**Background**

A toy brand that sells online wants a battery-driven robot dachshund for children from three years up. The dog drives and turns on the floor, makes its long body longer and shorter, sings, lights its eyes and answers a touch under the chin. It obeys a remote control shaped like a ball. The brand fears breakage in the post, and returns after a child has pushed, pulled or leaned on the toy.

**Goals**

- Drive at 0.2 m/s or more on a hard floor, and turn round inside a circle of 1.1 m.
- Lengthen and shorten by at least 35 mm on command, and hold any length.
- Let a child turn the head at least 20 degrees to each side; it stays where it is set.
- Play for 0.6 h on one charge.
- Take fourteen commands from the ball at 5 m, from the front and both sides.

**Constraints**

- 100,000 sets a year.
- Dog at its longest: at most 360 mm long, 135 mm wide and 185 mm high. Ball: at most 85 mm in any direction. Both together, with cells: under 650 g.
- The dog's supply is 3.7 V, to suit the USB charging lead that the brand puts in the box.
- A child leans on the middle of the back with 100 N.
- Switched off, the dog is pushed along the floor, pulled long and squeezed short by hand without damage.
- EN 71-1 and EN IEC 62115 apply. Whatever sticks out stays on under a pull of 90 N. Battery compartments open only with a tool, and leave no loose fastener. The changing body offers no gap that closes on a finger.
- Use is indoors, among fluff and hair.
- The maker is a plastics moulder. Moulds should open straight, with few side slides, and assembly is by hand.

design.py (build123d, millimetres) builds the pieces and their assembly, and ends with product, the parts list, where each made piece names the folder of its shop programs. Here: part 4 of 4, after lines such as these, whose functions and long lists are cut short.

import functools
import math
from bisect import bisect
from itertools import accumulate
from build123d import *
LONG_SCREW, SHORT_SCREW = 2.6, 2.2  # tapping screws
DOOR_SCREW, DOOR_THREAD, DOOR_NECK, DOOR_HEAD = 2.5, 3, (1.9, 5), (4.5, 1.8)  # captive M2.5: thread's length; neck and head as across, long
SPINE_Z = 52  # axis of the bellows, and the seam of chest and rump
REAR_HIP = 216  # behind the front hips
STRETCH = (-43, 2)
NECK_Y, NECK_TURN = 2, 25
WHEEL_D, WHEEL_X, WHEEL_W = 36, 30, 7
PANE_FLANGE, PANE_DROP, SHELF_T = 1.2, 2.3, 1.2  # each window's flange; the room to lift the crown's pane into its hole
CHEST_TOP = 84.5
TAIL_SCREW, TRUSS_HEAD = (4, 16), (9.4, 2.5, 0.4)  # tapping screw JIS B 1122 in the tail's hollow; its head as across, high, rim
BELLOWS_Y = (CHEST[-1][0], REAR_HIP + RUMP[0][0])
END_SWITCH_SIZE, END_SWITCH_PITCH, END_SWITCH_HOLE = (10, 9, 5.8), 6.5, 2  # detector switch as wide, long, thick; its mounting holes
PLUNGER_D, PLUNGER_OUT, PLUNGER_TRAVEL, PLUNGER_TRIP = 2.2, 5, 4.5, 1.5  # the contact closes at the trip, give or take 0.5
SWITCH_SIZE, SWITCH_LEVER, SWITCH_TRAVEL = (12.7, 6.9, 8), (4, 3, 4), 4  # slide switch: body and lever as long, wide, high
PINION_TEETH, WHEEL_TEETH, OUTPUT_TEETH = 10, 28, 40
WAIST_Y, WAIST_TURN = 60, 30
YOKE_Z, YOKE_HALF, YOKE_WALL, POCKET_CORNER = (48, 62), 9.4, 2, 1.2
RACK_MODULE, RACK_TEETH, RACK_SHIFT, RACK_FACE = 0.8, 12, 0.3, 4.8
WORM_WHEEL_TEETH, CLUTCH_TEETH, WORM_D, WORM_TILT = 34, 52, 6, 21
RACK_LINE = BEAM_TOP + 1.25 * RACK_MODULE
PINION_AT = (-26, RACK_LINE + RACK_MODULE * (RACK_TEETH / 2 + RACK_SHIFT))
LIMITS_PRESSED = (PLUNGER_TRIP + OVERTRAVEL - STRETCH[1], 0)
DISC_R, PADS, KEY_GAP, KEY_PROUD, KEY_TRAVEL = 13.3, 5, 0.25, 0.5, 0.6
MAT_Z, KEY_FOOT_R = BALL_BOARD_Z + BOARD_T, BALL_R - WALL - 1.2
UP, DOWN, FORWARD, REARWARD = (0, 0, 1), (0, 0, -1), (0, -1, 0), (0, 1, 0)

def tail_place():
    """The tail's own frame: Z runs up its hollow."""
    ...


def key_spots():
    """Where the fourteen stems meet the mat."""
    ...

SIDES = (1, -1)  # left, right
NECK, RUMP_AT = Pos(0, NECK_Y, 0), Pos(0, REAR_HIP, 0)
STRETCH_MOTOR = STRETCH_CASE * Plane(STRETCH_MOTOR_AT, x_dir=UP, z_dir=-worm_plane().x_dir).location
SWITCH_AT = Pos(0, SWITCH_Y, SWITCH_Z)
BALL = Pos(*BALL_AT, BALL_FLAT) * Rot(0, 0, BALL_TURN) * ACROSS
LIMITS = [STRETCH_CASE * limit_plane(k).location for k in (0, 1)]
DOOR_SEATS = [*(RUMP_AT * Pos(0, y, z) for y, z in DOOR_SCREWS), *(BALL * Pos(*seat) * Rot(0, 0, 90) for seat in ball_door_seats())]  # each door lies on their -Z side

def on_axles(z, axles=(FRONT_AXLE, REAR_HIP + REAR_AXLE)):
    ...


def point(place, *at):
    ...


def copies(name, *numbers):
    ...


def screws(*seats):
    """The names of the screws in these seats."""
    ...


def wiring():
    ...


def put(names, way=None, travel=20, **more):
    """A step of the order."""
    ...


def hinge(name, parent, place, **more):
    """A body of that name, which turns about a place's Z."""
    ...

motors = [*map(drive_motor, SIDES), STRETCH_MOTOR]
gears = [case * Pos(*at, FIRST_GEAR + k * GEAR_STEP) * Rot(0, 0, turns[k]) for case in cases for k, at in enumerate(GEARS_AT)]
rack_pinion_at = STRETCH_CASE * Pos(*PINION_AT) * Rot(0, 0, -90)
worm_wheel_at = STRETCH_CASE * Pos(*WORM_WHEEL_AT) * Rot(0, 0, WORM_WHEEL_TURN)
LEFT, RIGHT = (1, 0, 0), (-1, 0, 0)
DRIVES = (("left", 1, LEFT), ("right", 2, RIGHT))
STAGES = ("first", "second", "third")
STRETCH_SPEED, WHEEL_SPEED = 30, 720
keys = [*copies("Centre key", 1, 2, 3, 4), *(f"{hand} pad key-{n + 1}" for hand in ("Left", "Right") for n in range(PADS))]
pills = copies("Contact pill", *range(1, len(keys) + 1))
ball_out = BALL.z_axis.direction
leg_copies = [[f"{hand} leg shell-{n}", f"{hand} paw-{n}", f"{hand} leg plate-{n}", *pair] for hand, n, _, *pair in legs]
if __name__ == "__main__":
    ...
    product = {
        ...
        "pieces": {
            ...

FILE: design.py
            "Door clip": {"bought": "DIN6799 1.9"},
            "Door insert": {"bought": "INSERT M2.5x4"},
            "Door screw": {"bought": "captive pan-head screw M2.5 x 8, neck 1.9, thread 3 long", "material": "steel", "finish": "zinc steel", "grams": 0.4,
                           "threads": [{"male": True, "d": DOOR_SCREW, "pitch": 0.45, "from": [0, 0, -DOOR_NECK[1]], "to": [0, 0, -DOOR_NECK[1] - DOOR_THREAD]}]},
            "Tail screw": {"bought": "truss-head tapping screw 4 x 16, head 9.4, JIS B 1122", "material": "steel", "finish": "zinc steel", "grams": 1.8,
                           "threads": [{"male": True, "d": TAIL_SCREW[0], "pitch": -1.59, "from": [0, 0, 0], "to": [0, 0, -TAIL_SCREW[1]]}]},
            "Washer screw": {"bought": "washer-head tapping screw 2.6 x 10, head 9", "material": "steel", "finish": "zinc steel", "grams": 0.8,
                             "threads": [{"male": True, "d": LONG_SCREW, "pitch": -1.17, "from": [0, 0, 0], "to": [0, 0, -10]}]}},
        "bodies": {
            "chest": ["Lower chest-1"],
            "head": ["Face shell-1", "Skull shell-1", "Visor-1", "Left eye lens-1", "Right eye lens-1", "Nose-1", "Crown window-1", "Touch foil-1", "Eye board-1", "Receiver-1",
                     "Neck post-1", "Neck retainer-1", "Friction ring-1", *copies("Ear shell", 1, 2), *copies("Ear back", 1, 2), *screws("skull", "nose", "eye board", "neck", "ears")],
            "spine": ["Rack beam-1", "Waist pin-1"],
            "rump": ["Lower rump-1", "Upper rump-1", "Battery door-1", "Tail-1", "Tail screw-1", "Cuff ring-2", "Left stretch case-1", "Right stretch case-1", "Motor-3", "Lithium cell-1", "Cell plug-1",
                     *copies("Stretch pin", 1, 2), *copies("End switch", 1, 2), *copies("End switch terminals", 1, 2),
                     *copies("Door insert", 1, 2), *copies("Door screw", 1, 2), *copies("Door clip", 1, 2), *leg_copies[2], *leg_copies[3], *screws("rump", "stretch case")],
            **{f"{hand} wheel": [f"{name}-{n}" for name in ("Front wheel", "Tyre", "Drive axle", "Output gear")] for hand, n, _ in DRIVES},
            **{f"{hand} {stage} gear": [f"Compound gear-{3 * n - 2 + k}"] for hand, n, _ in DRIVES for k, stage in enumerate(STAGES)},
            **{f"{hand} rotor": [f"Motor shaft-{n}", f"Motor pinion-{n}"] for hand, n, _ in DRIVES},
            **{f"{hand} rear wheel": [f"Rear wheel-{n}", f"Rear axle-{n}", f"Axle clip-{n}"] for hand, n, _ in DRIVES},
            "rack pinion": ["Rack pinion-1", "Clutch gear-1"],  # they turn as one until the clutch slips, when a hand forces the body
            "worm wheel": ["Worm wheel-1"],
            "stretch rotor": ["Motor shaft-3", "Worm-1"],
            "long end": ["End switch plunger-1"],
            "short end": ["End switch plunger-2"],
            "power": ["Power switch lever-1"],
            **{f"key {n}": [name] for n, name in enumerate(keys, 1)}},
        "joins": [
            *([name, "Face shell-1", "glue"] for name in ("Visor-1", "Crown window-1", "Touch foil-1")),
            *([f"{hand} eye lens-1", "Visor-1", "glue"] for hand in ("Left", "Right")),
            *([name, "Upper chest-1", "glue"] for name in ("Left chest window-1", "Right chest window-1", "Collar-1")),
            ["Receiver-1", "Face shell-1", "glue"],
            *([name, "Lower chest-1", "glue"] for name in ("Speaker gasket-1", "Receiver-2", "Receiver-3")),
            *(["Key mat-1", name, "overmould"] for name in pills),
            *([f"Door insert-{n}", shell, "press"] for n, shell in enumerate(("Lower rump-1", "Lower rump-1", "Ball back-1", "Ball back-1"), 1)),  # pressed in hot
            ["Waist pin-1", "Rack beam-1", "press"],
            ["Cell holder-1", "Ball back-1", "glue"],
            ["Cell plug-1", "Battery door-1", "rests"],
            *([f"End switch-{n}", "Right stretch case-1", "glue"] for n in (1, 2)),
            ["Worm-1", "Motor shaft-3", "press"],
            *([f"Tyre-{n}", f"Front wheel-{n}", "snap"] for n in (1, 2)),  # stretched over the rim's ridge, and tight on it all round
            *([a, b, "press"] for n in (1, 2) for a, b in (
                (f"Motor pinion-{n}", f"Motor shaft-{n}"), (f"Drive axle-{n}", f"Front wheel-{n}"), (f"Drive axle-{n}", f"Output gear-{n}"), (f"Rear axle-{n}", f"Rear wheel-{n}")))],
        "joints": [
            {"name": "waist", "type": "hinge", "on": "chest", "moves": "spine", "at": [0, WAIST_Y, sum(YOKE_Z) / 2], "axis": UP, "range": [-WAIST_TURN, WAIST_TURN]},
            {"name": "stretch", "type": "slide", "on": "spine", "moves": "rump", "at": [0, REAR_HIP + PINION_AT[0], RACK_LINE], "axis": REARWARD, "range": STRETCH},
            hinge("head", "chest", NECK * Pos(0, 0, CHEST_TOP), range=[-NECK_TURN, NECK_TURN], holds_by=["Friction ring-1", "Upper chest-1"]),
            *(hinge(name, parent, place, axis=LEFT) for name, parent, place in zip(
                ("left wheel", "right wheel", "left rear wheel", "right rear wheel"), ("chest", "chest", "rump", "rump"), on_axles(WHEEL_X))),
            *(hinge(f"{hand} {stage} gear", "chest", gears[3 * n - 3 + k], axis=LEFT) for hand, n, _ in DRIVES for k, stage in enumerate(STAGES)),
            *(hinge(f"{hand} rotor", "chest", motors[n - 1], axis=LEFT) for hand, n, _ in DRIVES),
            hinge("rack pinion", "rump", rack_pinion_at),
            hinge("worm wheel", "rump", worm_wheel_at),
            hinge("stretch rotor", "rump", STRETCH_MOTOR),
            *({"name": name, "type": "slide", "on": "rump", "moves": name, "at": point(place, 0, END_SWITCH_SIZE[1] / 2, END_SWITCH_SIZE[2] / 2), "axis": way, "range": [-pressed, PLUNGER_TRAVEL - pressed]}
              for name, place, way, pressed in zip(("long end", "short end"), LIMITS, (FORWARD, REARWARD), LIMITS_PRESSED)),
            {"name": "power", "type": "slide", "on": "chest", "moves": "power", "at": SWITCH_AT.position, "axis": RIGHT, "range": [0, SWITCH_TRAVEL]},
            *({"name": f"key {n}", "type": "slide", "on": "chest", "moves": f"key {n}", "at": point(BALL, *at, KEY_FOOT_R), "axis": -ball_out, "range": [0, KEY_TRAVEL]}
              for n, at in enumerate(key_spots(), 1))],
        "bends": [["Key mat-1", name] for name in keys],
        "stops": [
            *({"joint": "stretch", "at": end, "between": ["Rack beam-1", "Right stretch case-1"]} for end in STRETCH),
            *({"joint": "waist", "at": side * WAIST_TURN, "between": ["Rack beam-1", "Spine yoke-1"]} for side in SIDES),
            *({"joint": "head", "at": side * NECK_TURN, "between": ["Neck post-1", "Collar-1"]} for side in SIDES),
            *({"joint": f"key {n}", "at": KEY_TRAVEL, "between": [name, "Key mat-1"]} for n, name in enumerate(keys, 1))],
        "couples": [
            *({"follows": f"{hand} {follower}", "drive": f"{hand} {driver}", "ratio": -teeth / PINION_TEETH, "between": pair} for hand, n, _ in DRIVES for follower, driver, teeth, pair in (
                ("third gear", "wheel", OUTPUT_TEETH, [f"Compound gear-{3 * n}", f"Output gear-{n}"]),
                ("second gear", "third gear", WHEEL_TEETH, copies("Compound gear", 3 * n - 1, 3 * n)),
                ("first gear", "second gear", WHEEL_TEETH, copies("Compound gear", 3 * n - 2, 3 * n - 1)),
                ("rotor", "first gear", WHEEL_TEETH, [f"Motor pinion-{n}", f"Compound gear-{3 * n - 2}"]))),
            {"follows": "rack pinion", "drive": "stretch", "ratio": -360 / (math.pi * RACK_MODULE * RACK_TEETH), "between": ["Rack pinion-1", "Rack beam-1"]},
            {"follows": "worm wheel", "drive": "rack pinion", "ratio": -CLUTCH_TEETH / PINION_TEETH, "between": ["Worm wheel-1", "Clutch gear-1"]},
            {"follows": "stretch rotor", "drive": "worm wheel", "ratio": -WORM_WHEEL_TEETH, "between": ["Worm-1", "Worm wheel-1"]}],
        "followers": [{"joint": name, "between": [f"End switch plunger-{n}", "Rack beam-1"], "toward": -1} for n, name in enumerate(("long end", "short end"), 1)],
        "springs": [{"copy": "Bellows-1", "from": ["chest", [0, BELLOWS_Y[0], SPINE_Z]], "to": ["rump", [0, BELLOWS_Y[1], SPINE_Z]]}],
        # Each motor gives 0.7 mN m at its best efficiency, and 1.15 at its driver's limit of 0.74 A, which is the peak.
        "drives": [
            *({"joint": f"{hand} wheel", "by": [f"Motor-{n}", f"Motor shaft-{n}"], "rated": 0.04, "peak": 0.06, "speed": WHEEL_SPEED} for hand, n, _ in DRIVES),
            {"joint": "stretch", "by": ["Motor-3", "Motor shaft-3"], "rated": 7, "peak": 11, "speed": STRETCH_SPEED}],
        "rolls": {"along": FORWARD, "wheels": [pair for hand, n, _ in DRIVES for pair in ([f"{hand} wheel", f"Tyre-{n}"], [f"{hand} rear wheel", f"Rear wheel-{n}"])]},
        "beside": ["Ball front-1", "Ball back-1"],
        # Rails
        #   3.7 V, 0.9 A in play and 2.6 A at most, with three motors at their limit and the speaker on: lithium cell, its plug (3 A), two wires through the bellows,
        #   the supply socket (XH, 3 A), the belly switch (3 A) on a lead and XH socket of its own, a resettable fuse that holds 2 A and opens on a short.
        #   A Zener diode of 5.6 V across this rail takes what the wheel motors generate when the switched-off toy is pushed.
        #   3.0 V, 80 mA: a regulator on the main board, for controller, memory, receivers and eyes; the motors start one after the other, so the cell stays above 3 V.
        #   The ball has its own 3 V from two AAA cells on two wires: bursts of 0.5 A for its six emitters, 60 mA on average while a key is down.
        # Loads and inputs
        #   Left and right wheel motor: the two bridges of a DRV8833 (1.5 A each, with dead time, braking and a thermal cut-out), two wires each. A shunt limits each to 0.74 A,
        #   or 1.1 W in a held motor, and feeds a controller input through 10 kilohms; that switches off after a second at that limit.
        #   Stretch motor: a second DRV8833 with the same limit, two wires through the bellows. The end switches: two controller inputs that brake it, two wires each through the bellows.
        #   Speaker: a MOSFET with its diode and 6.8 ohms in series, which keep it to 0.5 W; two wires on a plug of its own size. Chest receivers: two controller inputs, three wires each.
        #   Head: five wires through the neck post to the eye board (supply, ground, eyes, touch, infrared); from there three wires to the crown receiver and one to the chin's foil.
        #   There are no holding brakes, encoders or fans; the belly switch cuts all drives.
        "cables": wiring(),
        "order": [
            {"group": "gearbox", "steps": [
                put("Gear case-1"),
                *(put([f"Motor-{n}", f"Motor shaft-{n}"], RIGHT, 40) for n in (1, 2)),
                put("Gear case-2", RIGHT, 30),
                *(step for (_, n, out), lug in zip(DRIVES, screws("lugs")) for step in (
                    put(lug, out, 30),
                    put(f"Motor pinion-{n}", out),
                    put(copies("Gear pin", 3 * n - 2, 3 * n - 1, 3 * n), out),
                    *(put(f"Compound gear-{3 * n - k}", out) for k in (2, 1, 0)),
                    put(f"Output gear-{n}", out),
                    put(f"Gear cover-{n}", out),
                    put(screws("covers")[2 * n - 2:2 * n], out)))]},
            {"group": "stretch motor", "steps": [put(["Motor-3", "Motor shaft-3"]), put("Worm-1", STRETCH_MOTOR.z_axis.direction)]},
            {"group": "bellows", "steps": [put("Bellows-1"), put("Cuff ring-1", FORWARD), put("Cuff ring-2", REARWARD)]},
            {"group": "stretch unit", "steps": [
                put("Left stretch case-1"),
                put(copies("Stretch pin", 1, 2), RIGHT),
                *(put(name, RIGHT, 30) for name in ("Clutch gear-1", "Rack pinion-1", "Worm wheel-1", "@stretch motor", "Rack beam-1", "Right stretch case-1")),
                put(screws("stretch case"), LEFT),
                *(put([f"End switch-{n}", f"End switch plunger-{n}", f"End switch terminals-{n}"], RIGHT) for n in (1, 2)),
                put("Spine yoke-1", FORWARD, 30),
                put("Waist pin-1", UP, 30),
                put("@bellows", FORWARD, 180)]},
            *({"group": f"front wheel {n}", "steps": [put(f"Front wheel-{n}"), put(f"Tyre-{n}", out), put(f"Drive axle-{n}", Vector(out) * -1)]} for _, n, out in DRIVES),
            *({"group": f"rear wheel {n}", "steps": [put(f"Rear wheel-{n}"), put(f"Rear axle-{n}", Vector(out) * -1)]} for _, n, out in DRIVES),
            *({"group": f"leg {k}", "steps": [put(plate), put(paw, out, 25), put(shell, out, 25), put(pair, Vector(out) * -1)]}
              for k, ((shell, paw, plate, *pair), out) in enumerate(zip(leg_copies, (LEFT, RIGHT) * 2), 1)),
            *({"group": f"ear {n}", "steps": [put(f"Ear back-{n}"), put(f"Ear shell-{n}", out), put(screw, Vector(out) * -1)]} for (_, n, out), screw in zip(DRIVES, screws("ears"))),
            {"group": "visor", "steps": [put("Visor-1"), put(["Left eye lens-1", "Right eye lens-1"], REARWARD, 40)]},
            {"group": "head", "steps": [
                put("Face shell-1"),
                put("@visor", FORWARD, 60),
                put("Nose-1", FORWARD),
                put(screws("nose"), REARWARD, 80),
                put("Crown window-1", path=[[0, 0, -PANE_DROP], [0, 30, 0]]),
                put("Receiver-1", REARWARD, 30),
                put("Touch foil-1", path=[[0, 0, 8], [0, 70, 0]]),
                put("Eye board-1", REARWARD, 40),
                put(screws("eye board"), REARWARD, 40),
                put(["@ear 1", "@ear 2", "Neck post-1"], REARWARD, 40),
                put("Skull shell-1", REARWARD, 60),
                put(screws("skull"), REARWARD, 70)]},
            {"group": "upper chest", "steps": [
                put("Upper chest-1"),
                put("Collar-1", UP),
                put(["Left chest window-1", "Right chest window-1"], DOWN),
                put("@head", UP, 40),
                *(put(name, DOWN, 45) for name in ("Friction ring-1", "Neck retainer-1", screws("neck")))]},
            {"group": "lower chest", "steps": [
                put("Lower chest-1"),
                put([f"Speaker {part}-1" for part in ("basket", "cone", "gasket", "terminals")], UP, 40),
                put(["Power switch-1", "Power switch lever-1"], UP, 40),
                put(copies("Receiver", 2, 3), UP),
                put("@gearbox", UP, 60),
                put("@front wheel 1", LEFT),
                put("@front wheel 2", RIGHT)]},
            {"group": "upper rump", "steps": [put("Upper rump-1"), put("Tail-1", UP), put("Tail screw-1", -tail_place().z_axis.direction)]},
            {"group": "ball back", "steps": [put("Ball back-1"), put(copies("Door insert", 3, 4), ball_out, 40), put("Cell holder-1", -ball_out, 40)]},
            *({"group": door.lower(), "steps": [put(f"{door}-1"), put(copies("Door screw", n, n + 1), -DOOR_SEATS[n].z_axis.direction), put(copies("Door clip", n, n + 1), DOOR_SEATS[n].x_axis.direction, 30)]}
              for door, n in (("Battery door", 1), ("Ball door", 3))),
            {"group": "key mat", "steps": [put("Key mat-1"), put(pills, -ball_out)]},
            {"group": "ball", "steps": [
                put("Ball front-1"),
                *(put(name, -ball_out, 45) for name in (*keys, "@key mat", "Ball board-1", "@ball back", screws("ball"), copies("AAA cell", 1, 2), "@ball door"))]},
            put("Lower rump-1"),
            put(copies("Door insert", 1, 2), UP, 40),
            put("@rear wheel 1", LEFT),
            put("@rear wheel 2", RIGHT),
            put(copies("Axle clip", 1, 2), UP, 50),
            put("@stretch unit", UP, 50),
            put("@lower chest", DOWN, 60),
            *(put(name, UP, 40) for name in (screws("yoke"), "Main board-1", screws("main board"))),
            put([f"@leg {k}" for k in (1, 2, 3, 4)], UP, 70),
            put("@upper chest", UP, 60),
            put("@upper rump", UP, 60),
            put(screws("chest", "rump"), DOWN, 50),
            *(put(name, DOWN, 40) for name in ("Lithium cell-1", "Cell plug-1", "@battery door")),
            put("@ball", UP, 80)],
        "show": [
            {"light": True, "seconds": 0.5},
            {"move": {"stretch": STRETCH[0]}, "seconds": 1.5},
            {"move": {"roll": 70, "head": NECK_TURN}, "seconds": 1},
            {"move": {"stretch": STRETCH[1], "head": -NECK_TURN}, "seconds": 1.5},
            {"move": {"roll": -60, "head": 0, "waist": 8}, "seconds": 1},
            {"move": {"roll": 0, "stretch": 0, "waist": 0}, "seconds": 0.7}],
        "spec": {"grams": 585, "volts": 3.7, "run_hours": 0.6},
    }
